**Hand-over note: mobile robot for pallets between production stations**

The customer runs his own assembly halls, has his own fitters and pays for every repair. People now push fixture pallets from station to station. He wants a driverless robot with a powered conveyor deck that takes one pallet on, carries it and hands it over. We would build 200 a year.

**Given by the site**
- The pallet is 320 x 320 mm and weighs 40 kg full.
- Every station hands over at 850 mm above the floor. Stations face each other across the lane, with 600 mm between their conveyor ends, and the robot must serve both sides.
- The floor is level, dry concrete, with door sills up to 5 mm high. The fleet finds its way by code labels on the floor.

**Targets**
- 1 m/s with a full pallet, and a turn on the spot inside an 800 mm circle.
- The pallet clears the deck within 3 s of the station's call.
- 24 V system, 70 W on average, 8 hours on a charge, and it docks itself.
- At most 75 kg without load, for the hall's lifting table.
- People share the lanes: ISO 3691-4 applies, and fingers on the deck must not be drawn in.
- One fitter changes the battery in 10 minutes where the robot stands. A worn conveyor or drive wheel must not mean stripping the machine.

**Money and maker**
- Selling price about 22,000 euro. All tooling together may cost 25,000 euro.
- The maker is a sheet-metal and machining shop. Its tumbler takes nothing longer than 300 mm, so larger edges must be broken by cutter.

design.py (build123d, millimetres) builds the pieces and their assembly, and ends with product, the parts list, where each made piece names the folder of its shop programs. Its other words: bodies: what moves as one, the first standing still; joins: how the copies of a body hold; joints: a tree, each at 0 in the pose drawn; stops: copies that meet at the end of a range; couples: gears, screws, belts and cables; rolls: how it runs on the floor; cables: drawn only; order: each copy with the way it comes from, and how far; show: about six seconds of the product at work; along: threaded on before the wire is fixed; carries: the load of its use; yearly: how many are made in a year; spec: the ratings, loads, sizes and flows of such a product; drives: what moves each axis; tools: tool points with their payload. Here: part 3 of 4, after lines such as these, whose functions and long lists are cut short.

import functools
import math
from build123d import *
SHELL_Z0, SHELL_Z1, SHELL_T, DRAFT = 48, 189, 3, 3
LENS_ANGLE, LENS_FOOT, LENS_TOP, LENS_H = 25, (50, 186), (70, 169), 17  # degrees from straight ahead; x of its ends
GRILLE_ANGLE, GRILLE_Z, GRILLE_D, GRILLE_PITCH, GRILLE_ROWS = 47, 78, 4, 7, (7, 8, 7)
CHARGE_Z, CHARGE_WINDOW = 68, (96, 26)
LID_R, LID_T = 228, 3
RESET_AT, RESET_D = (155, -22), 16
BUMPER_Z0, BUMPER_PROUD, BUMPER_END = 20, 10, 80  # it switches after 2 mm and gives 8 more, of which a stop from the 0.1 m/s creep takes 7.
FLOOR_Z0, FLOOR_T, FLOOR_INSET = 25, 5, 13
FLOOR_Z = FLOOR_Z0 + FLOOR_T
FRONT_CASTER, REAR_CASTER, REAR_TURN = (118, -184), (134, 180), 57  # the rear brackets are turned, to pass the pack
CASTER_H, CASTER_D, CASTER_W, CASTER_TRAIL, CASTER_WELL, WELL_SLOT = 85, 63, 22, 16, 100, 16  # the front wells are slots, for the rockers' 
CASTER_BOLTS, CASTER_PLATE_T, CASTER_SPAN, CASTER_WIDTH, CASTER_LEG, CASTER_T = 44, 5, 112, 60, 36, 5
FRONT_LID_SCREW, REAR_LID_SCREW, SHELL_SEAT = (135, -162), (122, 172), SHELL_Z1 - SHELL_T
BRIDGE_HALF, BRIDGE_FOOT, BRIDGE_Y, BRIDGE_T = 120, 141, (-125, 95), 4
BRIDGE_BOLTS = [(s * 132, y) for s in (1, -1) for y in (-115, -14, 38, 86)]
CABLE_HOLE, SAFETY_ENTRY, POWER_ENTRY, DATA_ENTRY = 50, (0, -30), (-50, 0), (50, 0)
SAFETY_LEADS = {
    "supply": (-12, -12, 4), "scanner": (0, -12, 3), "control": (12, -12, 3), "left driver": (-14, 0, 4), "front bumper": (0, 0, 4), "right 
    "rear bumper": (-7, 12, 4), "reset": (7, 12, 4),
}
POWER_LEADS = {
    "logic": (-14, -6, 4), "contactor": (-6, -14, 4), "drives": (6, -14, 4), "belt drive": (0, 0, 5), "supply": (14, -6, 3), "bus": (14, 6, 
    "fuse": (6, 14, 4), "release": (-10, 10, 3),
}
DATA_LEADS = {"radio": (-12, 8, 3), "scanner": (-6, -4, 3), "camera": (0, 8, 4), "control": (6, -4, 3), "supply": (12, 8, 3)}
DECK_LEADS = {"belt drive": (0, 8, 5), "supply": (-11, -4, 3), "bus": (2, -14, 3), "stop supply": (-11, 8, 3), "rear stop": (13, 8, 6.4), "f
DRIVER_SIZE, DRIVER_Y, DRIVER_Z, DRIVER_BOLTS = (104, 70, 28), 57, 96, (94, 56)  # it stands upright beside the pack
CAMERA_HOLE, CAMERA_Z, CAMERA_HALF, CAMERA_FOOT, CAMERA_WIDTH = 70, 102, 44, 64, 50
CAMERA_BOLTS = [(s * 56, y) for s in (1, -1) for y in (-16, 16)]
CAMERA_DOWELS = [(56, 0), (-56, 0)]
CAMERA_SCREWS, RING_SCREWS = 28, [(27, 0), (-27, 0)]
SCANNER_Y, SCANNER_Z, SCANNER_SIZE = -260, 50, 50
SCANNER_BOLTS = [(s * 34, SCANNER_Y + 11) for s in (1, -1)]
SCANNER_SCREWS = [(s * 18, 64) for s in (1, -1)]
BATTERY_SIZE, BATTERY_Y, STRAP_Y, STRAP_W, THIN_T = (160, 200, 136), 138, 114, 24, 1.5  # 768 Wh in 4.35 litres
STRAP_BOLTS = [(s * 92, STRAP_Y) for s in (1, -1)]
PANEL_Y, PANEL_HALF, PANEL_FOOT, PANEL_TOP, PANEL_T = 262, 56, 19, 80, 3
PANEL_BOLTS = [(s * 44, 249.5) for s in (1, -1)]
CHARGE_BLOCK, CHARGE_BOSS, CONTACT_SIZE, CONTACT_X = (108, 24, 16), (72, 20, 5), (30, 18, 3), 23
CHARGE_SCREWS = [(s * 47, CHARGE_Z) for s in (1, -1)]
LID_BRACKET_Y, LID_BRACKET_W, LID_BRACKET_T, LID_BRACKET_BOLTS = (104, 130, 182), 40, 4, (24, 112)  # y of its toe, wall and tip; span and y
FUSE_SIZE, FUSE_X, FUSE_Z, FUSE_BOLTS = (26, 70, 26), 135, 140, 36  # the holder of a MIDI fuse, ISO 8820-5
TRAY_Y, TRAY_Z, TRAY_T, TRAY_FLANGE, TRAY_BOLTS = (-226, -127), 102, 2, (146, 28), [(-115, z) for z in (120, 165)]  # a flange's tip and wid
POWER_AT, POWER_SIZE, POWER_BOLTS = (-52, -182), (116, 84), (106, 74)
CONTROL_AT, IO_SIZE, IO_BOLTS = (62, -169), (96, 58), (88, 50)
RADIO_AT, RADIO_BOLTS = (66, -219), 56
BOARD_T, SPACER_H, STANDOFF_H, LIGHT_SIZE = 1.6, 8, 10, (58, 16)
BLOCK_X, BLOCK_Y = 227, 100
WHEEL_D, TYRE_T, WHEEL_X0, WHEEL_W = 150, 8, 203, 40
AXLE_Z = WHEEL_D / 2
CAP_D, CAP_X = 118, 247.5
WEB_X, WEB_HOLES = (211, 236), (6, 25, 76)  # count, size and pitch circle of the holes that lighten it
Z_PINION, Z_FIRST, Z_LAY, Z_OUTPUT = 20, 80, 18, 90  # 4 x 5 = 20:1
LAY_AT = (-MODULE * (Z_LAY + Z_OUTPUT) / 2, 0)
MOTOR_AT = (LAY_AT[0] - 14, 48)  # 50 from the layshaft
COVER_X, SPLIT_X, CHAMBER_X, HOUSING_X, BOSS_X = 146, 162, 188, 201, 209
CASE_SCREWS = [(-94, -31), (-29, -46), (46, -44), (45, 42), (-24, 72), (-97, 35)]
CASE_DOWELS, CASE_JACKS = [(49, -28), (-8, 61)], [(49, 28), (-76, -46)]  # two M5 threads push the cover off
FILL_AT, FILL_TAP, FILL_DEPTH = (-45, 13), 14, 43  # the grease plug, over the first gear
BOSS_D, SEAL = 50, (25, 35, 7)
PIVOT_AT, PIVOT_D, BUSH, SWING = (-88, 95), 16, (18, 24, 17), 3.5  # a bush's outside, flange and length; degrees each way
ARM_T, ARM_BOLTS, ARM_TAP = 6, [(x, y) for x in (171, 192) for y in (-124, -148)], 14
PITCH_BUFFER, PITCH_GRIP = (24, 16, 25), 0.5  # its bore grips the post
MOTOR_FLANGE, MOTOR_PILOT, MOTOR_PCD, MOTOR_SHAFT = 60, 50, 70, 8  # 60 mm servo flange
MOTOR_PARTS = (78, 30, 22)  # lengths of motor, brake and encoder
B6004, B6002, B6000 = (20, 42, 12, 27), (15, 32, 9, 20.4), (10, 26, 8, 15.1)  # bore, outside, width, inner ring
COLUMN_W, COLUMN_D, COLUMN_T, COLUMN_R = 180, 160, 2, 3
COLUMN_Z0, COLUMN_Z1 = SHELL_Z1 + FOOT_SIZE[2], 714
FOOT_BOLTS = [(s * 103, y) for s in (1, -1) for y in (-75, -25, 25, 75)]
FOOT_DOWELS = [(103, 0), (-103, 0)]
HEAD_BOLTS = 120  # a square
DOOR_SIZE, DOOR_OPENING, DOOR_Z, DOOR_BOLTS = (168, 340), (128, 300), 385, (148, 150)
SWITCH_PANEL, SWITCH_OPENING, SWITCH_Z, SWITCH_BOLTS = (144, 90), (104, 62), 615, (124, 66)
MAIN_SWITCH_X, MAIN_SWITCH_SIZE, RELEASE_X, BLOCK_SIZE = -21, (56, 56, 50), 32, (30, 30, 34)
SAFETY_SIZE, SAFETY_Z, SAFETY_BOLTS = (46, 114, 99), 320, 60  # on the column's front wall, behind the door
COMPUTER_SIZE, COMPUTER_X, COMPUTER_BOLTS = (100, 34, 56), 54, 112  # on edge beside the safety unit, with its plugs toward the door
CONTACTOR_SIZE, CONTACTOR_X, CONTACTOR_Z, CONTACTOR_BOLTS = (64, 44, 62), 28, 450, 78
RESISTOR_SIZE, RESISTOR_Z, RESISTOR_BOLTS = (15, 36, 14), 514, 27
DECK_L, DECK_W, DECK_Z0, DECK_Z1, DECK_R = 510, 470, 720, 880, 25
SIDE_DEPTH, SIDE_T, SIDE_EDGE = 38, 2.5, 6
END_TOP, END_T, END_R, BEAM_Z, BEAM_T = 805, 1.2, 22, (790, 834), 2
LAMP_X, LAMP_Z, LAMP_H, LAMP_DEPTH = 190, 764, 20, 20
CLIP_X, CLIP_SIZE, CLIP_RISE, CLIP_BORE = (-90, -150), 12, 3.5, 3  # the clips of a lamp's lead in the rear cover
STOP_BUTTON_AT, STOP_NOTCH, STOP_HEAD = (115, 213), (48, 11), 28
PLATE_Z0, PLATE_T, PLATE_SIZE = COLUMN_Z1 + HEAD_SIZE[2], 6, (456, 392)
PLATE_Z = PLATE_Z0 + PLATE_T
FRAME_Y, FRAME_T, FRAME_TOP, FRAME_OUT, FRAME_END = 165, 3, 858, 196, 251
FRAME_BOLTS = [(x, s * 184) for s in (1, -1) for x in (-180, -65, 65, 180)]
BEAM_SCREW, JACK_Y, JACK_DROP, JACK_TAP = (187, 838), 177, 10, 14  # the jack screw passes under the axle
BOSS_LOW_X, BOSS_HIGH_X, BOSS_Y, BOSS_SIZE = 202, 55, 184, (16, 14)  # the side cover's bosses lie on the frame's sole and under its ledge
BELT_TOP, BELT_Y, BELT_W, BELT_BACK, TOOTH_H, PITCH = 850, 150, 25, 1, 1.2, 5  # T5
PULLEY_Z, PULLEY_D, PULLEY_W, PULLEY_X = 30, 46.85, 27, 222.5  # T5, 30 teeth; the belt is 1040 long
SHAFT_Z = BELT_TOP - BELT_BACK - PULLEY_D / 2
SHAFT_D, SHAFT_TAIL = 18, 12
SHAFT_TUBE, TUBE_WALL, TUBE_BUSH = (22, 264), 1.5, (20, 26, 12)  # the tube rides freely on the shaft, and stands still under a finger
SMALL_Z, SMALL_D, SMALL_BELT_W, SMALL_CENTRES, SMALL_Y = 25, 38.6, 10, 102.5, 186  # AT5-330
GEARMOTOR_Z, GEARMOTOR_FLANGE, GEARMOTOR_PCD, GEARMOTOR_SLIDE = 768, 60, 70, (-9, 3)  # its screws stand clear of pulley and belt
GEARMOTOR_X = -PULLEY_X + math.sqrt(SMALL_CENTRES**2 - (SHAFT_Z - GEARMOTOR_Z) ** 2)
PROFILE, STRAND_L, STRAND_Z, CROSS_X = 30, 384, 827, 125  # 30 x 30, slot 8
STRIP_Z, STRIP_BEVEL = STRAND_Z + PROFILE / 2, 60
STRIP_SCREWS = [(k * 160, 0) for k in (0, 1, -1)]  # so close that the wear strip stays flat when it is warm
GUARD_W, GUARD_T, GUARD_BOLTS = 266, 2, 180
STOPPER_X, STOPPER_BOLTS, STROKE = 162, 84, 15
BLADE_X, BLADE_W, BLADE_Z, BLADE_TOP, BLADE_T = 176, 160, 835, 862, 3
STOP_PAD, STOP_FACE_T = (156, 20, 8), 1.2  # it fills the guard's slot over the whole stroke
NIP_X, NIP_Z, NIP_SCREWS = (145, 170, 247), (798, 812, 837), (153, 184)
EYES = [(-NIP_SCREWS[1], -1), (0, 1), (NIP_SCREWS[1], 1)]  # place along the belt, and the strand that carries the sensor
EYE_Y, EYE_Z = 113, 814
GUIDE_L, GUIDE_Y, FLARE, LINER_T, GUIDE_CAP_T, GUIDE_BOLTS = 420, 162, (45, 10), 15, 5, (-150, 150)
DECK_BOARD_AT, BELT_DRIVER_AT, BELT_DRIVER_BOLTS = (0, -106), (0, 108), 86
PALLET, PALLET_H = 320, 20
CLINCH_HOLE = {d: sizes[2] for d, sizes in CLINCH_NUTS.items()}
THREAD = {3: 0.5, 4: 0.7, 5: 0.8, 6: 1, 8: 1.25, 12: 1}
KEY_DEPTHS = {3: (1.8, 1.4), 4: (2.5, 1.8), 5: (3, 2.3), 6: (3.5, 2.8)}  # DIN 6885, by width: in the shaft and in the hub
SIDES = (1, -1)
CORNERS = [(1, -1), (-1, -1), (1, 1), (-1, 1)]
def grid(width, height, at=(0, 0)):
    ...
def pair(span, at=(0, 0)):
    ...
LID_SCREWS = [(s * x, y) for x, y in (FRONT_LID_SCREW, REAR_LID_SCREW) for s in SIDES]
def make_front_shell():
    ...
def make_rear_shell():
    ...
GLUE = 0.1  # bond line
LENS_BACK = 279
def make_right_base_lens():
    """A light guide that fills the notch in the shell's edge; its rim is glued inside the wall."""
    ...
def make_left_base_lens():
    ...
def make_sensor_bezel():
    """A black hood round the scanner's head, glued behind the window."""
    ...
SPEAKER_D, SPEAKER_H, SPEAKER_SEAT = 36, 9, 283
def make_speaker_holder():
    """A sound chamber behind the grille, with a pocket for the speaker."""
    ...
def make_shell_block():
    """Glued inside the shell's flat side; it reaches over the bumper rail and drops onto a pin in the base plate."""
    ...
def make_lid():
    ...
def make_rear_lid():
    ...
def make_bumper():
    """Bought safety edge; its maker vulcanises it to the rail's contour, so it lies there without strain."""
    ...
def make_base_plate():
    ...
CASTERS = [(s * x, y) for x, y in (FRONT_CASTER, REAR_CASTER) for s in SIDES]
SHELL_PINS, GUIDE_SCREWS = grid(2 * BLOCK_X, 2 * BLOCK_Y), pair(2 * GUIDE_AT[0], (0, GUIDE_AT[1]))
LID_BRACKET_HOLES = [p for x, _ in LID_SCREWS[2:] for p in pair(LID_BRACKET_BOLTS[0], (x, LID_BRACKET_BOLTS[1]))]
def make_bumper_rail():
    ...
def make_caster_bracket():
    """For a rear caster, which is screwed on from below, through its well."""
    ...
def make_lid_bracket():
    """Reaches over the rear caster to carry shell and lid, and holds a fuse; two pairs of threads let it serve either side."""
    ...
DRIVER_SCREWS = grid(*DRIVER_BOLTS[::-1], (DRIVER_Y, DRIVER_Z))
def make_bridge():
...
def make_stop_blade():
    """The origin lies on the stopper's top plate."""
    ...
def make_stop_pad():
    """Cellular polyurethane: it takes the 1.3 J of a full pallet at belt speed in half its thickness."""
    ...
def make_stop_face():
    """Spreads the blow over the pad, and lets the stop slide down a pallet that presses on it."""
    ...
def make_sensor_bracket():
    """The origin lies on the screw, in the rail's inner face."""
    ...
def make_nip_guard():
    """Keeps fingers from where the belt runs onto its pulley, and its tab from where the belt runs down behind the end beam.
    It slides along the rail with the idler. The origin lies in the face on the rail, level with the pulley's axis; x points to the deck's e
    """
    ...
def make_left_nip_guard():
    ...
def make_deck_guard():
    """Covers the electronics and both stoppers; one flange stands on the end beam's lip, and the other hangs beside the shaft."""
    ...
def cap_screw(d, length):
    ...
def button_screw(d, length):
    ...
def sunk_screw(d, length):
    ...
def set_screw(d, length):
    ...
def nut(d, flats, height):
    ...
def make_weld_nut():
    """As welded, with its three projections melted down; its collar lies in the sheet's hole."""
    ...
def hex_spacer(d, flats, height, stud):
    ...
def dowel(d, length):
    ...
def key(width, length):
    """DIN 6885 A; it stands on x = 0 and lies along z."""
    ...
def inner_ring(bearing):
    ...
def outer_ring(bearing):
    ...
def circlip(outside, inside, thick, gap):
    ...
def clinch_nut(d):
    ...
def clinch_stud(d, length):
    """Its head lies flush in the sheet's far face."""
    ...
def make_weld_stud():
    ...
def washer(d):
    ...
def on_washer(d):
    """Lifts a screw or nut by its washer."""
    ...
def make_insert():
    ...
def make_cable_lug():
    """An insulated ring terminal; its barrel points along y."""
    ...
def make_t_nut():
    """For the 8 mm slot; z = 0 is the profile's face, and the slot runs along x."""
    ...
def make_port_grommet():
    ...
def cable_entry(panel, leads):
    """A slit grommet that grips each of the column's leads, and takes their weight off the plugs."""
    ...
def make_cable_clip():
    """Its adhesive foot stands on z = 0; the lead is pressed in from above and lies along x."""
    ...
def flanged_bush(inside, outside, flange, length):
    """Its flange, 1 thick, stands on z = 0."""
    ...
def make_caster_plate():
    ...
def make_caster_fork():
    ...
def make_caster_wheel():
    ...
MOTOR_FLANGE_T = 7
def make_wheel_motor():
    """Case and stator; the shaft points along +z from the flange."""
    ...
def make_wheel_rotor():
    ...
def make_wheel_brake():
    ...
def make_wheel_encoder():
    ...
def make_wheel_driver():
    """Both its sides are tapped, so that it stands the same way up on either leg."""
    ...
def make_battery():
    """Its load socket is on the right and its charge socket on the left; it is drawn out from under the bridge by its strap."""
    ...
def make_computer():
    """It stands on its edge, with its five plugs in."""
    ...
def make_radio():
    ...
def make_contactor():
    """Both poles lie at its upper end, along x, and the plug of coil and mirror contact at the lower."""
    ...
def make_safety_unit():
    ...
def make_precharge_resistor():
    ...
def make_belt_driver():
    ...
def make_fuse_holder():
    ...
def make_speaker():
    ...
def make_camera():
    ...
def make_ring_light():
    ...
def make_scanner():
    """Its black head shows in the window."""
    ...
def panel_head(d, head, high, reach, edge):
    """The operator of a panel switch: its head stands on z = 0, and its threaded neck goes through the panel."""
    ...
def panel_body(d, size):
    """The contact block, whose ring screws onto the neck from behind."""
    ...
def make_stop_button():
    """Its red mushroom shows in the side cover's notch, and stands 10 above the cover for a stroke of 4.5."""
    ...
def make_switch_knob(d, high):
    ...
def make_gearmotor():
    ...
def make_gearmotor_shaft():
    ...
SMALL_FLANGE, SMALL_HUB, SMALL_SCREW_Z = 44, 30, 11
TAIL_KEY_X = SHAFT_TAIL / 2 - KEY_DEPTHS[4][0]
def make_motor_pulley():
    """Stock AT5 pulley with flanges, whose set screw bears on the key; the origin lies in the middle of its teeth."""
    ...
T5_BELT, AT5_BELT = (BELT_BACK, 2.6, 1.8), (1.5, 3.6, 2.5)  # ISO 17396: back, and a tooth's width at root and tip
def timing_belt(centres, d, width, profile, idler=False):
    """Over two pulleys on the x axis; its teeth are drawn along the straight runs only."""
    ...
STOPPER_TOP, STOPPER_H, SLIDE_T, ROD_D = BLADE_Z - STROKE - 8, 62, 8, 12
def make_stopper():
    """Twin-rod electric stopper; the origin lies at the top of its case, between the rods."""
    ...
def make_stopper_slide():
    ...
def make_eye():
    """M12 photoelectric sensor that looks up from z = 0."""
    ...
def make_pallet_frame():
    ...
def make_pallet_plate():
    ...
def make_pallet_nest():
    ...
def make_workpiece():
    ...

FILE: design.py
# ================================================================ places
X, Y, Z = (1, 0, 0), (0, 1, 0), (0, 0, 1)


def times(s, way):
    return tuple(s * v for v in way)


def along(point, way, x=None):
    """The place of a copy whose own z points along way."""
    return Plane(point, x or (Y if way[0] else X), way).location


def module(s, at=(0, 0), x=SPLIT_X, turn=0.0):
    """A place in the right (1) or left (-1) drive module."""
    return along((s * x, at[0], AXLE_Z + at[1]), times(s, X), times(s, Y)) * Rot(0, 0, turn)


def inward(s, at, x):
    return along((s * x, at[0], AXLE_Z + at[1]), times(-s, X))


LAY_TURN = 180 / Z_LAY  # a gap faces the output gear's tooth


def pinion_turn(s):
    """Brings the motor pinion into mesh with the first gear."""
    line = math.degrees(math.atan2(MOTOR_AT[1] - LAY_AT[1], s * (MOTOR_AT[0] - LAY_AT[0])))
    phase = (line - LAY_TURN) * Z_FIRST / 360 % 1
    return line + 180 - (0.5 - phase) * 360 / Z_PINION


def caster(x, y, z):
    """The rear ones are turned with their brackets."""
    return Pos(x, y, z) * Rot(0, 0, -math.copysign(REAR_TURN, x) if y > 0 else 0)


def turned(s):
    """The rear or right one of a pair as drawn (1), or its twin, turned half round the column (-1)."""
    return Rot(0, 0, 90 - 90 * s)


def across(s, x, y, z=SHAFT_Z):
    """On an axis across the deck, pointing outward on the rear (1) or front (-1) side."""
    return along((x, s * y, z), times(s, Y))


def from_above(points, z):
    return [Pos(x, y, z) for x, y in points]


def from_below(points, z):
    return [along((x, y, z), times(-1, Z)) for x, y in points]


def on_shell(angle):
    return Pos(0, 0, SHELL_Z0) * Rot(0, 0, angle)


def on_panel(x, z, out=0.0):
    return along((x, PANEL_Y + out, z), Y)


def on_switch_panel(x, out):
    return along((x, COLUMN_D / 2 + out, SWITCH_Z), Y)


def in_column(x, z, x_dir=X):
    """On the inside of its front wall."""
    return along((x, COLUMN_WALL, z), Y, x_dir)


def on_bridge_leg(s, at, out=0.0):
    """On the outside of the right (1) or left (-1) one."""
    return along((s * (BRIDGE_HALF + out), *at), times(s, X))


def lamp(s, k):
    return turned(s) * Pos(k * LENS_X, DECK_W / 2, LAMP_Z) * Rot(0, 90 - 90 * k, 0)


def on_rail(x, s, out=0.0):
    """On the inner face of the rear (1) or front (-1) strand rail."""
    return along((x, s * (FRAME_Y - PROFILE - out), STRAND_Z), times(-s, Y))


def packing(x):
    """The end sensors' brackets lie on the nip guards."""
    return THIN_T if x else 0


def nip_guard(k, s):
    """At the right (1) or left (-1) end of the rear (1) or front (-1) strand."""
    return Pos(k * PULLEY_X, s * (FRAME_Y - PROFILE), SHAFT_Z) * turned(k)


LAMPS = [(s, k) for s in SIDES for k in SIDES]
EYE_PLACES = [(x, s * (EYE_Y - packing(x))) for x, s in EYES]
NIP_PLACES = [(k * x, s) for s in SIDES for k in SIDES for x in NIP_SCREWS if (k * x, s) not in EYES]
BASE_LIGHTS = [on_shell(s * LENS_ANGLE) * along((0, BOARD_T - LENS_BACK, 2 + LIGHT_SIZE[1] / 2), times(-1, Y), times(s, X)) for s in SIDES]
DECK_LIGHTS = [lamp(*at) * along((LIGHT_SIZE[0] / 2 + 1, GLUE - LAMP_DEPTH - BOARD_T, 0), Y) for at in LAMPS]
COLUMN_WALL = COLUMN_T - COLUMN_D / 2
COLUMN_STUDS = pair(SAFETY_BOLTS, (0, SAFETY_Z)) + [(x, z + k * span / 2) for x, z, span in (
    (-CONTACTOR_X, CONTACTOR_Z, CONTACTOR_BOLTS), (CONTACTOR_X, CONTACTOR_Z, CONTACTOR_BOLTS), (CONTACTOR_X, RESISTOR_Z, RESISTOR_BOLTS),
    (COMPUTER_X, SAFETY_Z, COMPUTER_BOLTS)) for k in SIDES]
DRIVER_X = BRIDGE_HALF - BRIDGE_T - DRIVER_SIZE[2] / 2
SCANNER_BACK = SCANNER_Y + SCANNER_SIZE / 2
BATTERY_Z = FLOOR_Z + THIN_T
SMALL_SLOPE = math.degrees(math.atan2(SHAFT_Z - GEARMOTOR_Z, GEARMOTOR_X + PULLEY_X))
SMALL_PULLEYS = [across(1, -PULLEY_X, SMALL_Y), across(1, GEARMOTOR_X, SMALL_Y, GEARMOTOR_Z)]
WHEEL_BEARINGS = [module(s, x=x) for s in SIDES for x in (CHAMBER_X, SPLIT_X - B6004[2])]
LAY_BEARINGS = [module(s, LAY_AT, x) for s in SIDES for x in (CHAMBER_X, SPLIT_X - B6000[2])]
IDLER_BEARINGS = [across(s, PULLEY_X, y) for s in SIDES for y in (BELT_Y, BELT_Y - B6000[2])]
STRIP_PLACES = [(x, s * BELT_Y) for s in SIDES for x, _ in STRIP_SCREWS]
GUARD_PLACES = [(s * CROSS_X, k * GUARD_BOLTS / 2) for s in SIDES for k in SIDES]
STOPPER_PLACES = [along((s * (CROSS_X + PROFILE / 2), y, STRAND_Z), times(s, X)) for s in SIDES for y, _ in pair(STOPPER_BOLTS)]
BOARD_SPACERS = grid(*IO_BOLTS, DECK_BOARD_AT)
BOARD_Z, DECK_BOARD_Z = TRAY_Z + STANDOFF_H, PLATE_Z + SPACER_H
GUIDE_PLACES = [(x, s * GUIDE_SCREW_Y) for s in SIDES for x in GUIDE_BOLTS]
DOOR_PLACES = [(x, DOOR_Z + z) for x, z in DOOR_SCREWS] + [(x, SWITCH_Z + z) for x, z in SWITCH_SCREWS]
FUSES = [along((s * FUSE_X, LID_BRACKET_Y[1], FUSE_Z), Y, Z) for s in SIDES]
ARM_PLACES = [(s * x, y) for s in SIDES for x, y in ARM_BOLTS]
FILL_PLUGS = [Pos(s * (SPLIT_X + FILL_AT[1]), FILL_AT[0], AXLE_Z + CASE_TOP) for s in SIDES]
NUT_OUT = -CHARGE_BOSS[2] - 3.2  # the face of a contact's first nut
BOSS_PLACES = [turned(s) * Pos(k * x, BOSS_Y, z) * Rot(0, flip, 0) for s in SIDES for x, z, flip in ((BOSS_LOW_X, PLATE_Z + FRAME_T, 0), (BOSS_HIGH_X, FRAME_TOP - FRAME_T, 180)) for k in SIDES]
STOP_PADS = [turned(s) * along((BLADE_X - BLADE_T, 0, BLADE_TOP - STOP_PAD[1] / 2), times(-1, X)) for s in SIDES]

if __name__ == "__main__":
    assembly = Compound(children=[
        # chassis
        Pos(0, 0, FLOOR_Z0) * make_base_plate(),  # Base plate-1
        *[turned(s) * Pos(0, 0, FLOOR_Z) * make_bumper_rail() for s in SIDES],  # Bumper rail
        *[turned(s) * Pos(0, 0, BUMPER_Z0) * make_bumper() for s in SIDES],  # Bumper
        *[caster(*c, FLOOR_Z) * make_caster_bracket() for c in CASTERS[2:]],  # Caster bracket
        *[caster(*c, CASTER_H) * make_caster_plate() for c in CASTERS],  # Caster plate
        *[p * make_caster_fork() for p in from_above(CASTERS, CASTER_H)],  # Caster fork
        *[along((x, y + CASTER_TRAIL, CASTER_D / 2), X) * make_caster_wheel() for x, y in CASTERS],  # Caster wheel
        *[caster(*c, CASTER_H) * p * button_screw(5, 10) for c in CASTERS for p in from_below(grid(CASTER_BOLTS, CASTER_BOLTS), -CASTER_PLATE_T)],  # Caster screw

        *[Pos(x, 0, FLOOR_Z) * make_lid_bracket() for x, _ in LID_SCREWS[2:]],  # Lid bracket
        *[p * cap_screw(5, 10) for p in from_above(LID_BRACKET_HOLES, FLOOR_Z + LID_BRACKET_T)],  # Lid bracket screw
        Pos(0, 0, FLOOR_Z) * make_bridge(),  # Bridge-1
        *[p * washer(5) for p in from_above(BRIDGE_BOLTS, FLOOR_Z + BRIDGE_T)],  # Bridge washer
        *[p * on_washer(5) * cap_screw(5, 10) for p in from_above(BRIDGE_BOLTS, FLOOR_Z + BRIDGE_T)],  # Bridge screw
        *[p * make_weld_nut() for p in from_below(FOOT_BOLTS, SHELL_Z1 - BRIDGE_T)],  # Weld nut
        *[p * dowel(6, 10) for p in from_above(FOOT_DOWELS, SHELL_Z1 - BRIDGE_T)],  # Column dowel
        Pos(*POWER_ENTRY, SHELL_Z1 - BRIDGE_T) * cable_entry(BRIDGE_T, POWER_LEADS),  # Bridge grommet-1
        Pos(*SAFETY_ENTRY, SHELL_Z1 - BRIDGE_T) * cable_entry(BRIDGE_T, SAFETY_LEADS),  # Signal grommet-1
        Pos(*DATA_ENTRY, SHELL_Z1 - BRIDGE_T) * cable_entry(BRIDGE_T, DATA_LEADS),  # Data grommet-1
        # drive modules: the right one first
        module(1) * make_right_gear_housing(),  # Right gear housing-1
        module(-1) * make_left_gear_housing(),  # Left gear housing-1
        module(1) * make_right_gear_cover(),  # Right gear cover-1
        module(-1) * make_left_gear_cover(),  # Left gear cover-1
        *[inward(s, p, COVER_X + 5) * cap_screw(4, 20) for s in SIDES for p in CASE_SCREWS],  # Case screw
        *[module(s, p, SPLIT_X - 10.5) * dowel(5, 20) for s in SIDES for p in CASE_DOWELS],  # Case dowel
        *[p * inner_ring(B6004) for p in WHEEL_BEARINGS],  # Wheel bearing inner
        *[p * outer_ring(B6004) for p in WHEEL_BEARINGS],  # Wheel bearing outer
        *[p * inner_ring(B6000) for p in LAY_BEARINGS],  # Layshaft bearing inner
        *[p * outer_ring(B6000) for p in LAY_BEARINGS],  # Layshaft bearing outer
        *[module(s, x=BOSS_X - SEAL[2]) * ring(SEAL[1], SEAL[0], SEAL[2]) for s in SIDES],  # Lip seal
        *[p * washer(8) for p in FILL_PLUGS],  # Plug washer
        *[p * on_washer(8) * button_screw(8, 12) for p in FILL_PLUGS],  # Grease plug
        *[module(s) * make_wheel_shaft() for s in SIDES],  # Wheel shaft
        *[module(s) * make_output_gear() for s in SIDES],  # Output gear
        *[module(s) * Pos(6.5, 0, GEAR_KEY_Z) * key(6, 12) for s in SIDES],  # Output key
        *[module(s, LAY_AT, turn=LAY_TURN) * make_layshaft() for s in SIDES],  # Layshaft
        *[module(s, LAY_AT, turn=LAY_TURN) * make_first_gear() for s in SIDES],  # First gear
        *[module(s, LAY_AT, turn=LAY_TURN) * Pos(LAY_D / 2 - KEY_DEPTHS[4][0], 0, LAY_KEY[0]) * key(4, LAY_KEY[1]) for s in SIDES],  # Layshaft key
        *[module(s, MOTOR_AT, turn=pinion_turn(s)) * make_motor_pinion() for s in SIDES],  # Motor pinion
        *[module(s, MOTOR_AT, turn=pinion_turn(s)) * Pos(MOTOR_SHAFT / 2 - KEY_DEPTHS[3][0], 0, PINION_KEY[0]) * key(3, PINION_KEY[1]) for s in SIDES],  # Pinion key
        *[module(s, MOTOR_AT, turn=pinion_turn(s)) * along((-PINION_HUB / 2, 0, PINION_SCREW_Z), times(-1, X)) * set_screw(4, 5) for s in SIDES],  # Pinion screw
        *[module(s, MOTOR_AT, COVER_X) * make_wheel_motor() for s in SIDES],  # Wheel motor
        *[module(s, MOTOR_AT, COVER_X, pinion_turn(s)) * make_wheel_rotor() for s in SIDES],  # Wheel rotor
        *[module(s, MOTOR_AT, COVER_X - MOTOR_PARTS[0]) * make_wheel_brake() for s in SIDES],  # Wheel brake
        *[module(s, MOTOR_AT, COVER_X - sum(MOTOR_PARTS[:2])) * make_wheel_encoder() for s in SIDES],  # Wheel encoder
        *[inward(s, p, COVER_X - MOTOR_FLANGE_T) * cap_screw(5, 20) for s in SIDES for p in MOTOR_BOLTS],  # Motor screw
        *[module(s, x=CHAMBER_X + B6004[2]) * make_seal_sleeve() for s in SIDES],  # Seal sleeve
        *[module(s) * Pos(6.5, 0, WHEEL_KEY_Z) * key(6, WHEEL_KEYS[1][1]) for s in SIDES],  # Wheel key
        *[module(s, x=WHEEL_X0) * make_wheel() for s in SIDES],  # Wheel
        *[module(s, x=WHEEL_X0) * make_tyre() for s in SIDES],  # Tyre
        *[module(s, x=WEB_X[1]) * make_hub_cap() for s in SIDES],  # Hub cap
        *[module(s, x=CAP_X) * sunk_screw(8, 25) for s in SIDES],  # Hub screw
        # rockers
        Pos(0, 0, CASTER_H) * make_caster_arm(),  # Caster arm-1
        Pos(0, 0, CASTER_H + ARM_T) * Rot(0, 180, 0) * make_caster_arm(),  # Caster arm-2
        *[p * cap_screw(6, 16) for p in from_above(ARM_PLACES, CASTER_H + ARM_T)],  # Arm screw
        *[p * flanged_bush(PIVOT_D, *BUSH) for s in SIDES for p in (module(s, PIVOT_AT, HOUSING_X), inward(s, PIVOT_AT, SPLIT_X))],  # Pivot bush
        module(1, PIVOT_AT, 0) * make_pivot_axle(),  # Pivot axle-1
        *[module(s, PIVOT_AT, BRIDGE_HALF) * make_pivot_spacer() for s in SIDES],  # Pivot spacer
        *[module(s, PIVOT_AT, PIVOT_END) * ring(22, 6.6, 2) for s in SIDES],  # Pivot washer
        *[module(s, PIVOT_AT, PIVOT_END + 2) * cap_screw(6, 16) for s in SIDES],  # Pivot screw
        *[p * make_guide_post() for p in from_above(GUIDE_SCREWS, FLOOR_Z)],  # Guide post
        *[p * button_screw(5, 16) for p in from_below(GUIDE_SCREWS, FLOOR_Z0)],  # Guide post screw
        *[p * ring(*PITCH_BUFFER) for p in from_above(GUIDE_SCREWS, GUIDE_COLLAR)],  # Pitch buffer
        *[p * make_buffer() for p in from_above(GUIDE_SCREWS, BUFFER_Z)],  # Buffer
        *[p * ring(18, 5.5, 2) for p in from_above(GUIDE_SCREWS, GUIDE_TOP)],  # Guide washer
        *[p * cap_screw(5, 12) for p in from_above(GUIDE_SCREWS, GUIDE_TOP + 2)],  # Guide screw
        # sensors
        Pos(0, 0, FLOOR_Z) * make_camera_bracket(),  # Camera bracket-1
        Pos(0, 0, CAMERA_Z) * make_camera(),  # Camera-1
        Pos(0, 0, CAMERA_Z - 12) * make_ring_light(),  # Ring light-1
        *[p * button_screw(3, 8) for p in from_below(grid(CAMERA_SCREWS, CAMERA_SCREWS), CAMERA_Z - 2) + from_above(RING_SCREWS, CAMERA_Z)],  # Camera screw
        *[p * dowel(4, 8) for p in from_above(CAMERA_DOWELS, FLOOR_Z0)],  # Camera dowel
        Pos(0, SCANNER_BACK, FLOOR_Z) * make_scanner_bracket(),  # Scanner bracket-1
        Pos(0, SCANNER_Y, SCANNER_Z) * make_scanner(),  # Scanner-1
        *[along((x, SCANNER_BACK + 2, z), Y) * button_screw(3, 8) for x, z in SCANNER_SCREWS],  # Scanner screw
        *[p * cap_screw(4, 6) for p in from_above(CAMERA_BOLTS + SCANNER_BOLTS, FLOOR_Z + 2)],  # Bracket screw
        # supply
        Pos(0, BATTERY_Y, FLOOR_Z) * make_battery_tray(),  # Battery tray-1
        *[along((0, BATTERY_Y + s * (BATTERY_SIZE[1] / 2 + LIP_GAP), FLOOR_Z + 10), times(-s, Y)) * make_tray_pad() for s in SIDES],  # Tray pad
        Pos(0, BATTERY_Y, BATTERY_Z) * make_battery(),  # Battery-1
        Pos(0, STRAP_Y, BATTERY_Z) * make_battery_strap(),  # Battery strap-1
        Pos(0, STRAP_Y, BATTERY_Z + BATTERY_SIZE[2] - 1) * make_battery_pad(),  # Battery pad-1
        *[p * cap_screw(5, 8) for p in from_above(STRAP_BOLTS + PANEL_BOLTS, FLOOR_Z + 3)],  # Floor screw
        Pos(0, PANEL_Y, FLOOR_Z) * make_service_panel(),  # Service panel-1
        *[along((x, PANEL_Y - PANEL_T, z), times(-1, Y)) * clinch_nut(4) for x, z in CHARGE_SCREWS],  # Panel nut
        on_panel(0, CHARGE_Z) * make_charge_block(),  # Charge block-1
        *[on_panel(x, z, CHARGE_BLOCK[2] - 7) * cap_screw(4, 16) for x, z in CHARGE_SCREWS],  # Charge block screw
        *[on_panel(s * CONTACT_X, CHARGE_Z, CHARGE_BLOCK[2] - 2) * make_charge_contact() for s in SIDES],  # Charge contact
        *[on_panel(s * CONTACT_X, CHARGE_Z, CHARGE_BLOCK[2] + 1) * sunk_screw(4, 30) for s in SIDES],  # Contact screw
        *[on_panel(s * CONTACT_X, CHARGE_Z, out) * nut(4, 7, 3.2) for out in (NUT_OUT, NUT_OUT - 4) for s in SIDES],  # Contact nut
        *[on_panel(s * CONTACT_X, CHARGE_Z, NUT_OUT) * Rot(180, 0, 0) * make_cable_lug() for s in SIDES],  # Cable lug
        FUSES[0] * make_fuse_holder(),  # Main fuse-1
        FUSES[1] * make_fuse_holder(),  # Charge fuse-1
        *[p * Pos(x, y, 3) * cap_screw(4, 8) for p in FUSES for x, y in pair(FUSE_BOLTS)],  # Fuse screw
        # electronics
        *[p * button_screw(4, 8) for p in from_above(pair(BELT_DRIVER_BOLTS, BELT_DRIVER_AT), PLATE_Z + 3)],  # Unit screw
        Pos(0, 0, TRAY_Z) * make_electronics_tray(),  # Electronics tray-1
        *[on_bridge_leg(s, at, TRAY_T) * button_screw(5, 8) for s in SIDES for at in TRAY_BOLTS],  # Tray screw
        *[p * clinch_nut(5) for p in from_below(LID_SCREWS[:2], SHELL_SEAT - TRAY_T)],  # Lid nut
        *[p * ring(CLINCH_HOLE[3], 3, STANDOFF_H) for p in from_above(STANDOFFS, TRAY_Z)],  # Tray standoff
        *[p * hex_spacer(3, 5.5, SPACER_H, 5) for p in from_above(BOARD_SPACERS, PLATE_Z)],  # Board spacer
        *[p * button_screw(3, 6) for p in from_above(STANDOFFS, BOARD_Z + BOARD_T) + from_above(BOARD_SPACERS, DECK_BOARD_Z + BOARD_T)],  # Board screw
        Pos(*POWER_AT, BOARD_Z) * make_power_board(),  # Power board-1
        Pos(*CONTROL_AT, BOARD_Z) * make_control_board(),  # Control board-1
        Pos(*DECK_BOARD_AT, DECK_BOARD_Z) * make_deck_board(),  # Deck board-1
        Pos(*RADIO_AT, TRAY_Z + TRAY_T) * make_radio(),  # Radio-1
        *[p * clinch_stud(4, 10) for p in from_above(pair(RADIO_BOLTS, RADIO_AT), TRAY_Z)],  # Radio stud
        *[p * nut(4, 7, 3.2) for p in from_above(pair(RADIO_BOLTS, RADIO_AT), TRAY_Z + TRAY_T + 3)],  # Radio nut
        *[along((s * DRIVER_X + DRIVER_SIZE[2] / 2, DRIVER_Y, DRIVER_Z), times(-1, X), Z) * make_wheel_driver() for s in SIDES],  # Wheel driver
        *[on_bridge_leg(s, at) * button_screw(4, 10) for s in SIDES for at in DRIVER_SCREWS],  # Driver screw
        # base skin
        on_shell(0) * make_front_shell(),  # Front shell-1
        on_shell(0) * make_rear_shell(),  # Rear shell-1
        on_shell(0) * make_right_base_lens(),  # Right base lens-1
        on_shell(0) * make_left_base_lens(),  # Left base lens-1
        *[p * make_light_board() for p in BASE_LIGHTS],  # Light board
        on_shell(0) * make_sensor_bezel(),  # Sensor bezel-1
        on_shell(-GRILLE_ANGLE) * make_speaker_holder(),  # Speaker holder-1
        on_shell(-GRILLE_ANGLE) * along((0, -SPEAKER_SEAT, GRILLE_Z - SHELL_Z0), Y) * make_speaker(),  # Speaker-1
        *[Pos(sx * BLOCK_X, sy * BLOCK_Y, FLOOR_Z) * turned(sx) * make_shell_block() for sx, sy in CORNERS],  # Shell block
        *[p * dowel(5, 12) for p in from_above(SHELL_PINS, FLOOR_Z0)],  # Shell pin
        Pos(0, 0, SHELL_Z1) * make_lid(),  # Lid-1
        Pos(0, 0, SHELL_Z1) * make_rear_lid(),  # Rear lid-1
        *[p * button_screw(5, 16) for p in from_above(LID_SCREWS, SHELL_Z1 + LID_T)],  # Lid screw
        Pos(*RESET_AT, SHELL_Z1 + LID_T) * panel_head(RESET_D, 19, 2, 11, 1),  # Reset button-1
        Pos(*RESET_AT, SHELL_Z1 - 14) * panel_body(RESET_D, (20, 20, 14)),  # Reset switch-1
        # column
        Pos(0, 0, SHELL_Z1) * make_column_foot(),  # Column foot-1
        Pos(0, 0, COLUMN_Z0) * make_column_front(),  # Column front-1
        turned(-1) * Pos(0, 0, COLUMN_Z0) * make_column_back(),  # Column back-1
        Pos(0, 0, COLUMN_Z1) * make_column_head(),  # Column head-1
        *[p * button_screw(8, 20) for p in from_above(FOOT_BOLTS, COLUMN_Z0)],  # Foot screw
        along((0, COLUMN_D / 2, DOOR_Z), Y) * make_column_door(),  # Column door-1
        *[along((x, COLUMN_D / 2 - COLUMN_T, z), times(-1, Y)) * clinch_nut(4) for x, z in DOOR_PLACES],  # Clinch nut
        *[along((x, COLUMN_D / 2 + THIN_T, z), Y) * button_screw(4, 8) for x, z in DOOR_PLACES],  # Door screw
        on_switch_panel(0, 0) * make_switch_panel(),  # Switch panel-1
        on_switch_panel(MAIN_SWITCH_X, THIN_T) * make_switch_knob(48, 24),  # Main switch knob-1
        on_switch_panel(MAIN_SWITCH_X, -MAIN_SWITCH_SIZE[2]) * panel_body(22, MAIN_SWITCH_SIZE),  # Main switch-1
        on_switch_panel(RELEASE_X, THIN_T) * make_switch_knob(29, 20),  # Release knob-1
        on_switch_panel(RELEASE_X, -BLOCK_SIZE[2]) * panel_body(22, BLOCK_SIZE),  # Release switch-1
        in_column(0, SAFETY_Z) * make_safety_unit(),  # Safety unit-1
        in_column(COMPUTER_X, SAFETY_Z, Z) * make_computer(),  # Computer-1
        *[in_column(-s * CONTACTOR_X, CONTACTOR_Z, Z) * make_contactor() for s in SIDES],  # Contactor
        in_column(CONTACTOR_X, RESISTOR_Z, Z) * make_precharge_resistor(),  # Precharge resistor-1
        *[in_column(*at) * make_weld_stud() for at in COLUMN_STUDS],  # Weld stud
        *[in_column(*at) * Pos(0, 0, 3) * nut(4, 7, 3.2) for at in COLUMN_STUDS],  # Unit nut
        # deck frame
        Pos(0, 0, PLATE_Z0) * make_deck_plate(),  # Deck plate-1
        *[p * washer(8) for p in from_above(grid(HEAD_BOLTS, HEAD_BOLTS), PLATE_Z)],  # Head washer
        *[p * on_washer(8) * cap_screw(8, 16) for p in from_above(grid(HEAD_BOLTS, HEAD_BOLTS), PLATE_Z)],  # Head screw
        *[turned(s) * Pos(0, FRAME_Y, PLATE_Z) * make_side_frame() for s in SIDES],  # Side frame
        *[p * clinch_nut(5) for p in from_above(FRAME_BOLTS, PLATE_Z + FRAME_T)],  # Frame nut
        *[p * clinch_nut(5) for p in from_below(GUIDE_PLACES, FRAME_TOP - FRAME_T)],  # Guide nut
        *[along((k * (FRAME_END - FRAME_T), s * BEAM_SCREW[0], BEAM_SCREW[1]), times(-k, X)) * clinch_nut(4) for s in SIDES for k in SIDES],  # Beam nut
        *[across(s, -PULLEY_X, FRAME_Y) * Pos(*p) * clinch_stud(5, 12) for s in SIDES for p in BLOCK_SCREWS],  # Bearing stud
        *[across(s, PULLEY_X, FRAME_Y) * Pos(*p) * clinch_stud(5, 25) for s in SIDES for p in TENSION_SCREWS],  # Tension stud
        Pos(0, 0, PLATE_Z0) * cable_entry(PLATE_T, DECK_LEADS),  # Deck grommet-1
        *[across(s, s * x, FRAME_Y, z) * make_port_grommet() for s in SIDES for x, z in CABLE_PORTS],  # Port grommet
        *[p * sunk_screw(5, 12) for p in from_below(FRAME_BOLTS, PLATE_Z0)],  # Frame screw
        *[Pos(0, s * BELT_Y, STRAND_Z) * make_strand_rail() for s in SIDES],  # Strand rail
        *[across(1, s * CROSS_X, 0, STRAND_Z) * make_cross_member() for s in SIDES],  # Cross member
        *[across(s, x, BLOCK_Y0, z) * cap_screw(8, 50) for s in SIDES for x, z in RAIL_BOLTS],  # Cross bolt
        *[across(s, 0, FRAME_Y, STRAND_Z) * make_t_nut() for s in SIDES],  # Rail nut
        *[across(s, 0, BLOCK_Y0, STRAND_Z) * cap_screw(5, 10) for s in SIDES],  # Rail screw
        *[Pos(0, s * BELT_Y, STRIP_Z) * make_wear_strip() for s in SIDES],  # Wear strip
        *[p * make_t_nut() for p in from_above(STRIP_PLACES, STRIP_Z)],  # Strip nut
        *[p * sunk_screw(5, 12) for p in from_above(STRIP_PLACES, STRIP_Z + STRIP_T - 0.4)],  # Strip screw
        *[turned(s) * Pos(FRAME_END, 0, BEAM_Z[0]) * make_end_beam() for s in SIDES],  # End beam
        *[along((s * (FRAME_END + BEAM_T), y, z), times(s, X)) * button_screw(4, 8) for s in SIDES for y, z in BEAM_HOLES[0]],  # Beam screw
        # conveyor: the rear strand first
        across(1, -PULLEY_X, 0) * make_conveyor_shaft(),  # Conveyor shaft-1
        across(1, -PULLEY_X, -SHAFT_TUBE[1] / 2) * make_shaft_tube(),  # Shaft tube-1
        *[across(s, -PULLEY_X, SHAFT_TUBE[1] / 2) * flanged_bush(SHAFT_D + 0.1, *TUBE_BUSH) for s in SIDES],  # Tube bush
        *[across(s, -PULLEY_X, PULLEY_Y0) * make_drive_pulley() for s in SIDES],  # Drive pulley
        *[across(s, 4.5 - PULLEY_X, BELT_Y) * key(5, 20) for s in SIDES],  # Pulley key
        *[across(s, -PULLEY_X, BEARING_Y) * inner_ring(B6002) for s in SIDES],  # Shaft bearing inner
        *[across(s, -PULLEY_X, BEARING_Y) * outer_ring(B6002) for s in SIDES],  # Shaft bearing outer
        *[across(s, -PULLEY_X, BLOCK_Y0) * make_bearing_block() for s in SIDES],  # Bearing block
        *[across(s, -PULLEY_X, BLOCK_Y0 + FLANGE_T) * Pos(*p) * nut(5, 8, 4.7) for s in SIDES for p in BLOCK_SCREWS],  # Bearing block nut
        *[across(s, PULLEY_X, BELT_Y) * make_idler() for s in SIDES],  # Idler
        *[across(s, PULLEY_X, BELT_Y) * make_idler_axle() for s in SIDES],  # Idler axle
        *[p * inner_ring(B6000) for p in IDLER_BEARINGS],  # Idler bearing inner
        *[p * outer_ring(B6000) for p in IDLER_BEARINGS],  # Idler bearing outer
        *[across(s, PULLEY_X, BELT_Y + IDLER_GROOVE[1] + 0.05) * circlip(IDLER_GROOVE[0], 22, 1.2, 5) for s in SIDES],  # Idler circlip
        *[across(s, PULLEY_X, BELT_Y + AXLE_GROOVE[1] + 0.25) * circlip(13.4, AXLE_GROOVE[0], 1, 1.5) for s in SIDES],  # Axle circlip
        *[across(s, PULLEY_X, BLOCK_Y0) * make_tension_block() for s in SIDES],  # Tension block
        *[across(s, PULLEY_X, BLOCK_Y0 + TENSION_T) * ring(15, 5.3, 2) for s in SIDES],  # Axle washer
        *[across(s, PULLEY_X, BLOCK_Y0 + TENSION_T + 2) * cap_screw(5, 12) for s in SIDES],  # Axle screw
        *[across(s, PULLEY_X, BLOCK_Y0 + TENSION_T) * Pos(*p) * washer(5) for s in SIDES for p in TENSION_SCREWS],  # Tension washer
        *[across(s, PULLEY_X, BLOCK_Y0 + TENSION_T) * Pos(*p) * on_washer(5) * nut(5, 8, 4.7) for s in SIDES for p in TENSION_SCREWS],  # Tension nut
        *[along((FRAME_END + BEAM_T, y, z), X) * button_screw(5, 20) for y, z in BEAM_HOLES[1]],  # Jack screw
        *[across(1, 0, s * BELT_Y) * timing_belt(2 * PULLEY_X, PULLEY_D, BELT_W, T5_BELT, True) for s in SIDES],  # Belt
        across(1, GEARMOTOR_X, FRAME_Y, GEARMOTOR_Z) * make_gearmotor(),  # Belt gearmotor-1
        across(1, GEARMOTOR_X, FRAME_Y, GEARMOTOR_Z) * make_gearmotor_shaft(),  # Gearmotor shaft-1
        *[across(1, GEARMOTOR_X, BLOCK_Y0, GEARMOTOR_Z) * Pos(*p) * washer(5) for p in GEARMOTOR_HOLES],  # Gearmotor washer
        *[across(1, GEARMOTOR_X, BLOCK_Y0, GEARMOTOR_Z) * Pos(*p) * on_washer(5) * cap_screw(5, 12) for p in GEARMOTOR_HOLES],  # Gearmotor screw
        *[p * make_motor_pulley() for p in SMALL_PULLEYS],  # Motor pulley
        *[p * Pos(TAIL_KEY_X, 0, TAIL_KEY[0] - SMALL_Y) * key(4, TAIL_KEY[1]) for p in SMALL_PULLEYS],  # Motor pulley key
        *[p * along((TAIL_KEY_X + 4 + 6, 0, SMALL_SCREW_Z), X) * set_screw(4, 6) for p in SMALL_PULLEYS],  # Pulley screw
        SMALL_PULLEYS[0] * Rot(0, 0, SMALL_SLOPE) * Pos(SMALL_CENTRES / 2, 0) * timing_belt(SMALL_CENTRES, SMALL_D, SMALL_BELT_W, AT5_BELT),  # Motor belt-1
        Pos(*BELT_DRIVER_AT, PLATE_Z) * make_belt_driver(),  # Belt driver-1

        # stops, sensors and guides
        *[turned(s) * Pos(STOPPER_X, 0, STOPPER_TOP) * make_stopper() for s in SIDES],  # Stopper
        *[turned(s) * Pos(STOPPER_X, 0, STOPPER_TOP) * make_stopper_slide() for s in SIDES],  # Stopper slide
        *[p * make_t_nut() for p in STOPPER_PLACES],  # Stopper nut
        *[p * Pos(0, 0, 4) * cap_screw(5, 10) for p in STOPPER_PLACES],  # Stopper screw
        *[turned(s) * Pos(STOPPER_X, 0, BLADE_Z) * make_stop_blade() for s in SIDES],  # Stop blade
        *[turned(s) * Pos(STOPPER_X + x, y, BLADE_Z + BLADE_T) * button_screw(4, 10) for s in SIDES for x, y in BLADE_SCREWS],  # Blade screw
        *[p * make_stop_pad() for p in STOP_PADS],  # Stop pad
        *[p * Pos(0, 0, STOP_PAD[2]) * make_stop_face() for p in STOP_PADS],  # Stop face
        *[nip_guard(s, s) * make_nip_guard() for s in SIDES],  # Nip guard
        *[nip_guard(-s, s) * make_left_nip_guard() for s in SIDES],  # Left nip guard
        *[on_rail(x, s) * make_t_nut() for x, s in NIP_PLACES],  # Nip guard nut
        *[on_rail(x, s, THIN_T) * button_screw(5, 8) for x, s in NIP_PLACES],  # Nip guard screw
        *[Pos(x, s * (FRAME_Y - PROFILE - packing(x)), STRAND_Z) * turned(s) * make_sensor_bracket() for x, s in EYES],  # Sensor bracket
        *[on_rail(x, s) * make_t_nut() for x, s in EYES],  # Sensor bracket nut
        *[on_rail(x, s, 2 + packing(x)) * button_screw(5, 10) for x, s in EYES],  # Sensor bracket screw
        *[p * make_eye() for p in from_above(EYE_PLACES, BELT_TOP - 4)],  # Pallet sensor
        *[p * nut(12, 17, 4) for z in (EYE_Z - 6, EYE_Z - 12) for p in from_above(EYE_PLACES, z)],  # Sensor nut
        Pos(0, 0, STRIP_Z) * make_deck_guard(),  # Deck guard-1
        *[p * Rot(0, 0, 90) * make_t_nut() for p in from_above(GUARD_PLACES, STRIP_Z)],  # Guard nut
        *[p * button_screw(5, 8) for p in from_above(GUARD_PLACES, STRIP_Z + GUARD_T)],  # Guard screw
        *[turned(s) * Pos(0, GUIDE_Y, FRAME_TOP) * make_guide_liner() for s in SIDES],  # Guide liner
        *[turned(s) * Pos(0, GUIDE_Y, FRAME_TOP + LINER_T) * make_guide_cap() for s in SIDES],  # Guide cap
        *[p * sunk_screw(5, 25) for p in from_above(GUIDE_PLACES, FRAME_TOP + LINER_T + GUIDE_CAP_T)],  # Guide cap screw
        *[turned(s) * Pos(-STOP_BUTTON_AT[0], STOP_BUTTON_AT[1], FRAME_TOP) * make_stop_button() for s in SIDES],  # Stop button
        *[turned(s) * Pos(-STOP_BUTTON_AT[0], STOP_BUTTON_AT[1], FRAME_TOP) * make_button_collar() for s in SIDES],  # Button collar
        *[turned(s) * Pos(-STOP_BUTTON_AT[0], STOP_BUTTON_AT[1], FRAME_TOP - FRAME_T - BLOCK_SIZE[2]) * panel_body(22, BLOCK_SIZE) for s in SIDES],  # Stop switch
        # deck skin
        *[turned(s) * Pos(0, 0, PLATE_Z0 - END_T) * make_end_cover() for s in SIDES],  # End cover
        *[p * button_screw(4, 8) for p in from_below(END_SCREWS, PLATE_Z0 - END_T)],  # End cover screw
        *[turned(s) * along((0, DECK_W / 2 - SIDE_DEPTH, DECK_MID), Y, times(-1, X)) * make_side_cover() for s in SIDES],  # Side cover
        *[p * make_cover_boss() for p in BOSS_PLACES],  # Cover boss
        *[p * Rot(180, 0, 0) * make_insert() for p in BOSS_PLACES],  # Boss insert
        *[p * button_screw(5, 16) for p in from_below(LOW_BOSSES, PLATE_Z0)],  # Boss screw
        *[p * sunk_screw(5, 30) for p in from_above(HIGH_BOSSES, FRAME_TOP + LINER_T + GUIDE_CAP_T)],  # Cover screw
        *[lamp(*at) * make_deck_lens() for at in LAMPS],  # Deck lens
        *[p * make_light_board() for p in DECK_LIGHTS],  # Light board
        *[along((x, DECK_W / 2 - SIDE_T, LAMP_Z), times(-1, Y)) * make_cable_clip() for x in CLIP_X],  # Cable clip
        # the load
        Pos(0, 0, BELT_TOP) * make_pallet_frame(),  # Pallet-1
        Pos(0, 0, BELT_TOP + PALLET_H - 4) * make_pallet_plate(),  # Pallet plate-1
        Pos(0, 0, BELT_TOP + PALLET_H) * make_pallet_nest(),  # Pallet nest-1
        Pos(42, 45, BELT_TOP + PALLET_H) * make_workpiece(),  # Workpiece-1
    ])


# ================================================================ product
def of(name, first, last=None):
    return [f"{name}-{n}" for n in range(first, (last or first) + 1)]


def made(name, material, finish, **more):
    return {name: {"folder": name.lower().replace(" ", "_"), "material": material, "finish": finish, **more}}


def bought(what, *names, **more):
    return {name: {"bought": what, **more} for name in names}


def thread(d, start, end, male=False):
    return {"male": male, "d": d, "pitch": THREAD[d], "from": list(start), "to": list(end)}


def taps(d, points, z0, z1):
    return [thread(d, (x, y, z0), (x, y, z1)) for x, y in points]


def spacer_threads(d, height, stud):
    return [thread(d, (0, 0, 0), (0, 0, -stud), True), *taps(d, [(0, 0)], height, height - 2 * d)]


ORANGE, BLACK, DARK = "#f0461a plastic", "black paint", "black plastic"
STEEL, SHEET, ALLOY = "mild steel S235", "steel DC01", "aluminium 6061-T6"
SERVO = "brushless servo motor 24 V 150 W 0.48 Nm, 60 mm flange, keyed and sealed shaft, with 0.25 Nm spring brake and 2500-line encoder"
GEARMOTOR = "brushless motor 24 V 60 W with Hall sensors and a 30:1 gearhead, 60 mm flange"
CASTER = "swivel castor 63 mm, antistatic polyurethane wheel, 85 mm high, 100 kg"
STOPPER = "twin-rod electric stopper actuator 24 V 15 W, 100 N, 15 mm stroke, spring return, with end sensors"
MAIN_SWITCH, STOP_SWITCH, RESET_SWITCH = "rotary main switch 48 V 50 A, 22 mm", "emergency stop switch 22 mm, two NC contacts", "push button switch 16 mm, stainless"
RELEASE_SWITCH, FUSE = "selector switch 22 mm, one NO and one NC contact", "MIDI fuse {} A in its covered holder"
LOAD = "workpiece pallet 320 x 320 with its fixture and workpiece"

# Screws and nuts come with a locking patch, which is not drawn
PIECES = {
    **made("Base plate", STEEL, BLACK),
    **made("Bumper rail", STEEL, BLACK),
    **made("Caster bracket", STEEL, BLACK),
    **made("Lid bracket", STEEL, BLACK),
    **made("Bridge", STEEL, BLACK),
    **made("Right gear housing", ALLOY, "aluminium"),
    **made("Left gear housing", ALLOY, "aluminium"),
    **made("Right gear cover", ALLOY, "aluminium"),
    **made("Left gear cover", ALLOY, "aluminium"),
    **made("Wheel shaft", "steel C45", "blackened steel"),
    **made("Output gear", "alloy steel 42CrMo4", "steel"),
    **made("Layshaft", "alloy steel 42CrMo4", "steel"),
    **made("First gear", "alloy steel 42CrMo4", "steel"),
    **made("Motor pinion", "alloy steel 42CrMo4", "steel"),
    **made("Seal sleeve", "steel C45", "steel"),
    **made("Wheel", ALLOY, "aluminium"),
    **made("Tyre", "rubber", "#262626 rubber"),  # polyurethane, cured on the blasted and primed rim
    **made("Hub cap", ALLOY, "#8c8c88 paint"),
    **made("Pivot spacer", ALLOY, "aluminium"),
    **made("Pivot axle", "steel C45", "blackened steel"),
    **made("Caster arm", STEEL, BLACK),
    **made("Guide post", "steel C45", "blackened steel"),
    **made("Buffer", "rubber NR", "black rubber"),
    **made("Camera bracket", SHEET, "zinc steel"),
    **made("Scanner bracket", SHEET, BLACK),
    **made("Battery tray", SHEET, "zinc steel"),
    **made("Battery strap", SHEET, "zinc steel"),
    **made("Battery pad", "foam", "black rubber"),
    **made("Tray pad", "foam", "black rubber"),
    **made("Service panel", SHEET, BLACK),
    **made("Charge block", "acetal (POM)", DARK),
    **made("Charge contact", "copper", "nickel"),
    **made("Electronics tray", SHEET, "zinc steel"),
    **made("Power board", "FR4", "green plastic"),
    **made("Control board", "FR4", "green plastic"),
    **made("Deck board", "FR4", "green plastic"),
    **made("Light board", "FR4", "white plastic"),
    **made("Front shell", "ABS", ORANGE),
    **made("Rear shell", "ABS", ORANGE),
    **made("Right base lens", "resin", "#7f9cf5 plastic"),
    **made("Left base lens", "resin", "#7f9cf5 plastic"),
    **made("Sensor bezel", "PA12", DARK),
    **made("Speaker holder", "PA12", DARK),
    **made("Shell block", "PA12", DARK),
    **made("Lid", "ABS", DARK),
    **made("Rear lid", "ABS", DARK),
    **made("Column foot", STEEL, BLACK),
    **made("Column front", SHEET, BLACK),
    **made("Column back", SHEET, BLACK),
    **made("Column head", STEEL, BLACK),
    **made("Column door", SHEET, BLACK),
    **made("Switch panel", SHEET, BLACK),
    **made("Deck plate", ALLOY, "black anodised aluminium"),
    **made("Side frame", SHEET, BLACK),
    **made("Strand rail", "aluminium 6063-T6", "aluminium"),
    **made("Cross member", "aluminium 6063-T6", "aluminium"),
    **made("Wear strip", "HDPE", DARK),
    **made("End beam", SHEET, BLACK),
    **made("Conveyor shaft", "steel C45", "zinc steel"),
    **made("Shaft tube", "aluminium 6063-T6", "aluminium"),
    **made("Drive pulley", ALLOY, "aluminium"),
    **made("Bearing block", ALLOY, "black anodised aluminium"),
    **made("Idler", ALLOY, "aluminium"),
    **made("Idler axle", "steel C45", "blackened steel"),
    **made("Tension block", ALLOY, "black anodised aluminium"),
    **made("Stop blade", "stainless steel 304", "stainless steel"),
    **made("Stop pad", "foam", "black rubber"),
    **made("Stop face", "stainless steel 304", "stainless steel"),
    **made("Sensor bracket", SHEET, "zinc steel"),
    **made("Nip guard", SHEET, "zinc steel"),
    **made("Left nip guard", SHEET, "zinc steel"),
    **made("Deck guard", "aluminium 5052-H32", BLACK),
    **made("Guide liner", "HDPE", DARK),
    **made("Guide cap", ALLOY, "aluminium"),
    **made("End cover", SHEET, "#f0461a paint"),
    **made("Side cover", "ABS", ORANGE),
    **made("Cover boss", "PA12", DARK),
    **made("Deck lens", "acrylic", "white plastic"),
    **made("Button collar", "PA12", DARK),
    **bought("safety edge 23 x 28, hollow EPDM, 750 long, vulcanised to the contour, with a ribbon switch, 8 mm of overtravel and 8k2 end resistor", "Bumper",
             material="rubber EPDM", finish="#77726c rubber", grams=330),
    **bought(CASTER, "Caster plate", material="steel", finish="zinc steel", grams=190),
    **bought(CASTER, "Caster fork", material="steel", finish="zinc steel", grams=140),
    **bought(CASTER, "Caster wheel", material="polyurethane", finish="dark grey plastic", grams=90),
    **bought(SERVO, "Wheel motor", material="aluminium", finish=BLACK, grams=850),
    **bought(SERVO, "Wheel rotor", material="steel", finish="steel", grams=280),
    **bought(SERVO, "Wheel brake", material="steel", finish="dark grey paint", grams=330),
    **bought(SERVO, "Wheel encoder", finish=DARK, grams=60),
    **bought(GEARMOTOR, "Belt gearmotor", material="steel", finish=BLACK, grams=1300, threads=taps(5, GEARMOTOR_HOLES, 0, -10)),
    **bought(GEARMOTOR, "Gearmotor shaft", material="steel", finish="steel", grams=50),
    **bought(STOPPER, "Stopper", material="aluminium", finish="black anodised aluminium", grams=480),
    **bought(STOPPER, "Stopper slide", material="steel", finish="steel", grams=120, threads=taps(4, BLADE_SCREWS, STROKE + SLIDE_T, STROKE)),
    **bought("T5 timing belt 25 x 1040, antistatic polyurethane, with a pin joint", "Belt", material="rubber", finish="black rubber", grams=60),
    **bought("AT5 timing belt 10 x 330", "Motor belt", material="rubber", finish="black rubber", grams=11),
    **bought("AT5 timing pulley, 25 teeth, flanged, bore 12 with keyway", "Motor pulley", material="aluminium", finish="aluminium", grams=50,
             threads=[thread(4, (SMALL_HUB / 2, 0, SMALL_SCREW_Z), (SHAFT_TAIL / 2 + KEY_DEPTHS[4][1], 0, SMALL_SCREW_Z))]),
    **bought("BEARING 6004", "Wheel bearing inner", "Wheel bearing outer"),
    **bought("BEARING 6002", "Shaft bearing inner", "Shaft bearing outer"),
    **bought("BEARING 6000", "Layshaft bearing inner", "Layshaft bearing outer", "Idler bearing inner", "Idler bearing outer"),
    **bought("radial shaft lip seal 25 x 35 x 7 NBR", "Lip seal", material="rubber NBR", finish="black rubber", grams=6),
    **bought("slit multi-cable grommet for a 50 hole in a 4 panel", "Bridge grommet", "Signal grommet", "Data grommet", material="rubber EPDM", finish="black rubber"),
    **bought("slit multi-cable grommet for a 50 hole in a 6 panel", "Deck grommet", material="rubber EPDM", finish="black rubber"),
    **bought("slit grommet for a 22 hole in a 3 panel, bore 8", "Port grommet", material="rubber EPDM", finish="black rubber"),
    **bought("self-adhesive cable clip 12 x 12 for a 3 lead", "Cable clip", material="PA6", finish="black plastic", grams=0.3),
    **bought("flanged plain bush 16 x 18 x 17, polymer", "Pivot bush", material="acetal", finish="dark grey plastic", grams=1.6),
    **bought("flanged plain bush 18 x 20 x 12, polymer", "Tube bush", material="acetal", finish="dark grey plastic", grams=1.4),
    **bought("cellular polyurethane buffer 24 x 16 x 25, 8.5 N/mm", "Pitch buffer", material="foam", finish="#d8c890 rubber", grams=3),
    **bought("LiFePO4 battery pack 25.6 V 30 Ah with protection board, thermistor and lifting strap", "Battery", finish="#27508f paint", grams=6800),
    **bought("brushless servo driver 24 V 10 A, 25 A peak, CAN, with SS1 and STO inputs, brake output and brake release input", "Wheel driver", material="aluminium", finish="dark grey paint", grams=280,
             threads=taps(4, grid(*DRIVER_BOLTS), 0, 8) + taps(4, grid(*DRIVER_BOLTS), DRIVER_SIZE[2], DRIVER_SIZE[2] - 8)),
    **bought("brushless motor driver 24 V 5 A, with enable input", "Belt driver", material="aluminium", finish="dark grey paint", grams=130),
    **bought("fanless navigation computer 12 V 15 W", "Computer", material="aluminium", finish="aluminium", grams=300),
    **bought("Wi-Fi radio 12 V 2 W with stub aerial", "Radio", finish=DARK, grams=50),
    **bought("DC contactor 48 V 50 A with mirror contact, coil 24 V 2 W", "Contactor", finish=DARK, grams=220),
    **bought("wirewound resistor 22 ohm 30 W in an aluminium case", "Precharge resistor", material="aluminium", finish="aluminium", grams=15),
    **bought("configurable safety controller 24 V 4 W, PL e, with 8k2 edge inputs, four safe outputs and a 3 A safety relay", "Safety unit", finish="yellow plastic", grams=270),
    **bought(FUSE.format(40), "Main fuse", finish=DARK, grams=55),
    **bought(FUSE.format(30), "Charge fuse", finish=DARK, grams=55),
    **bought("floor-code camera 12 V 2 W", "Camera", material="aluminium", finish=BLACK, grams=110, threads=taps(3, grid(CAMERA_SCREWS, CAMERA_SCREWS), 0, 7)),
    **bought("LED ring light 12 V 2 W", "Ring light", material="aluminium", finish="white plastic", grams=35, threads=taps(3, RING_SCREWS, 10, 3)),
    **bought("laser obstacle scanner 24 V 3 W, with switched fields, two 24 V field outputs and a fault output", "Scanner", finish=DARK, grams=130,
             threads=[thread(3, (x, SCANNER_SIZE / 2, z - SCANNER_Z), (x, SCANNER_SIZE / 2 - 7, z - SCANNER_Z)) for x, z in SCANNER_SCREWS]),
    **bought("speaker 36 mm 8 ohm 1 W", "Speaker", finish=DARK, grams=15),
    **bought("photoelectric sensor M12 24 V 0.5 W", "Pallet sensor", material="brass", finish="nickel", grams=25, threads=[thread(12, (0, 0, 0), (0, 0, -50), True)]),
    **bought("thin nut M12 x 1, 17 across flats", "Sensor nut", material="brass", finish="nickel", grams=4, threads=taps(12, [(0, 0)], 0, 4)),
    **bought(MAIN_SWITCH, "Main switch knob", finish="red plastic", grams=30),
    **bought(MAIN_SWITCH, "Main switch", finish=DARK, grams=150),
    **bought(RELEASE_SWITCH, "Release knob", finish=DARK, grams=15),
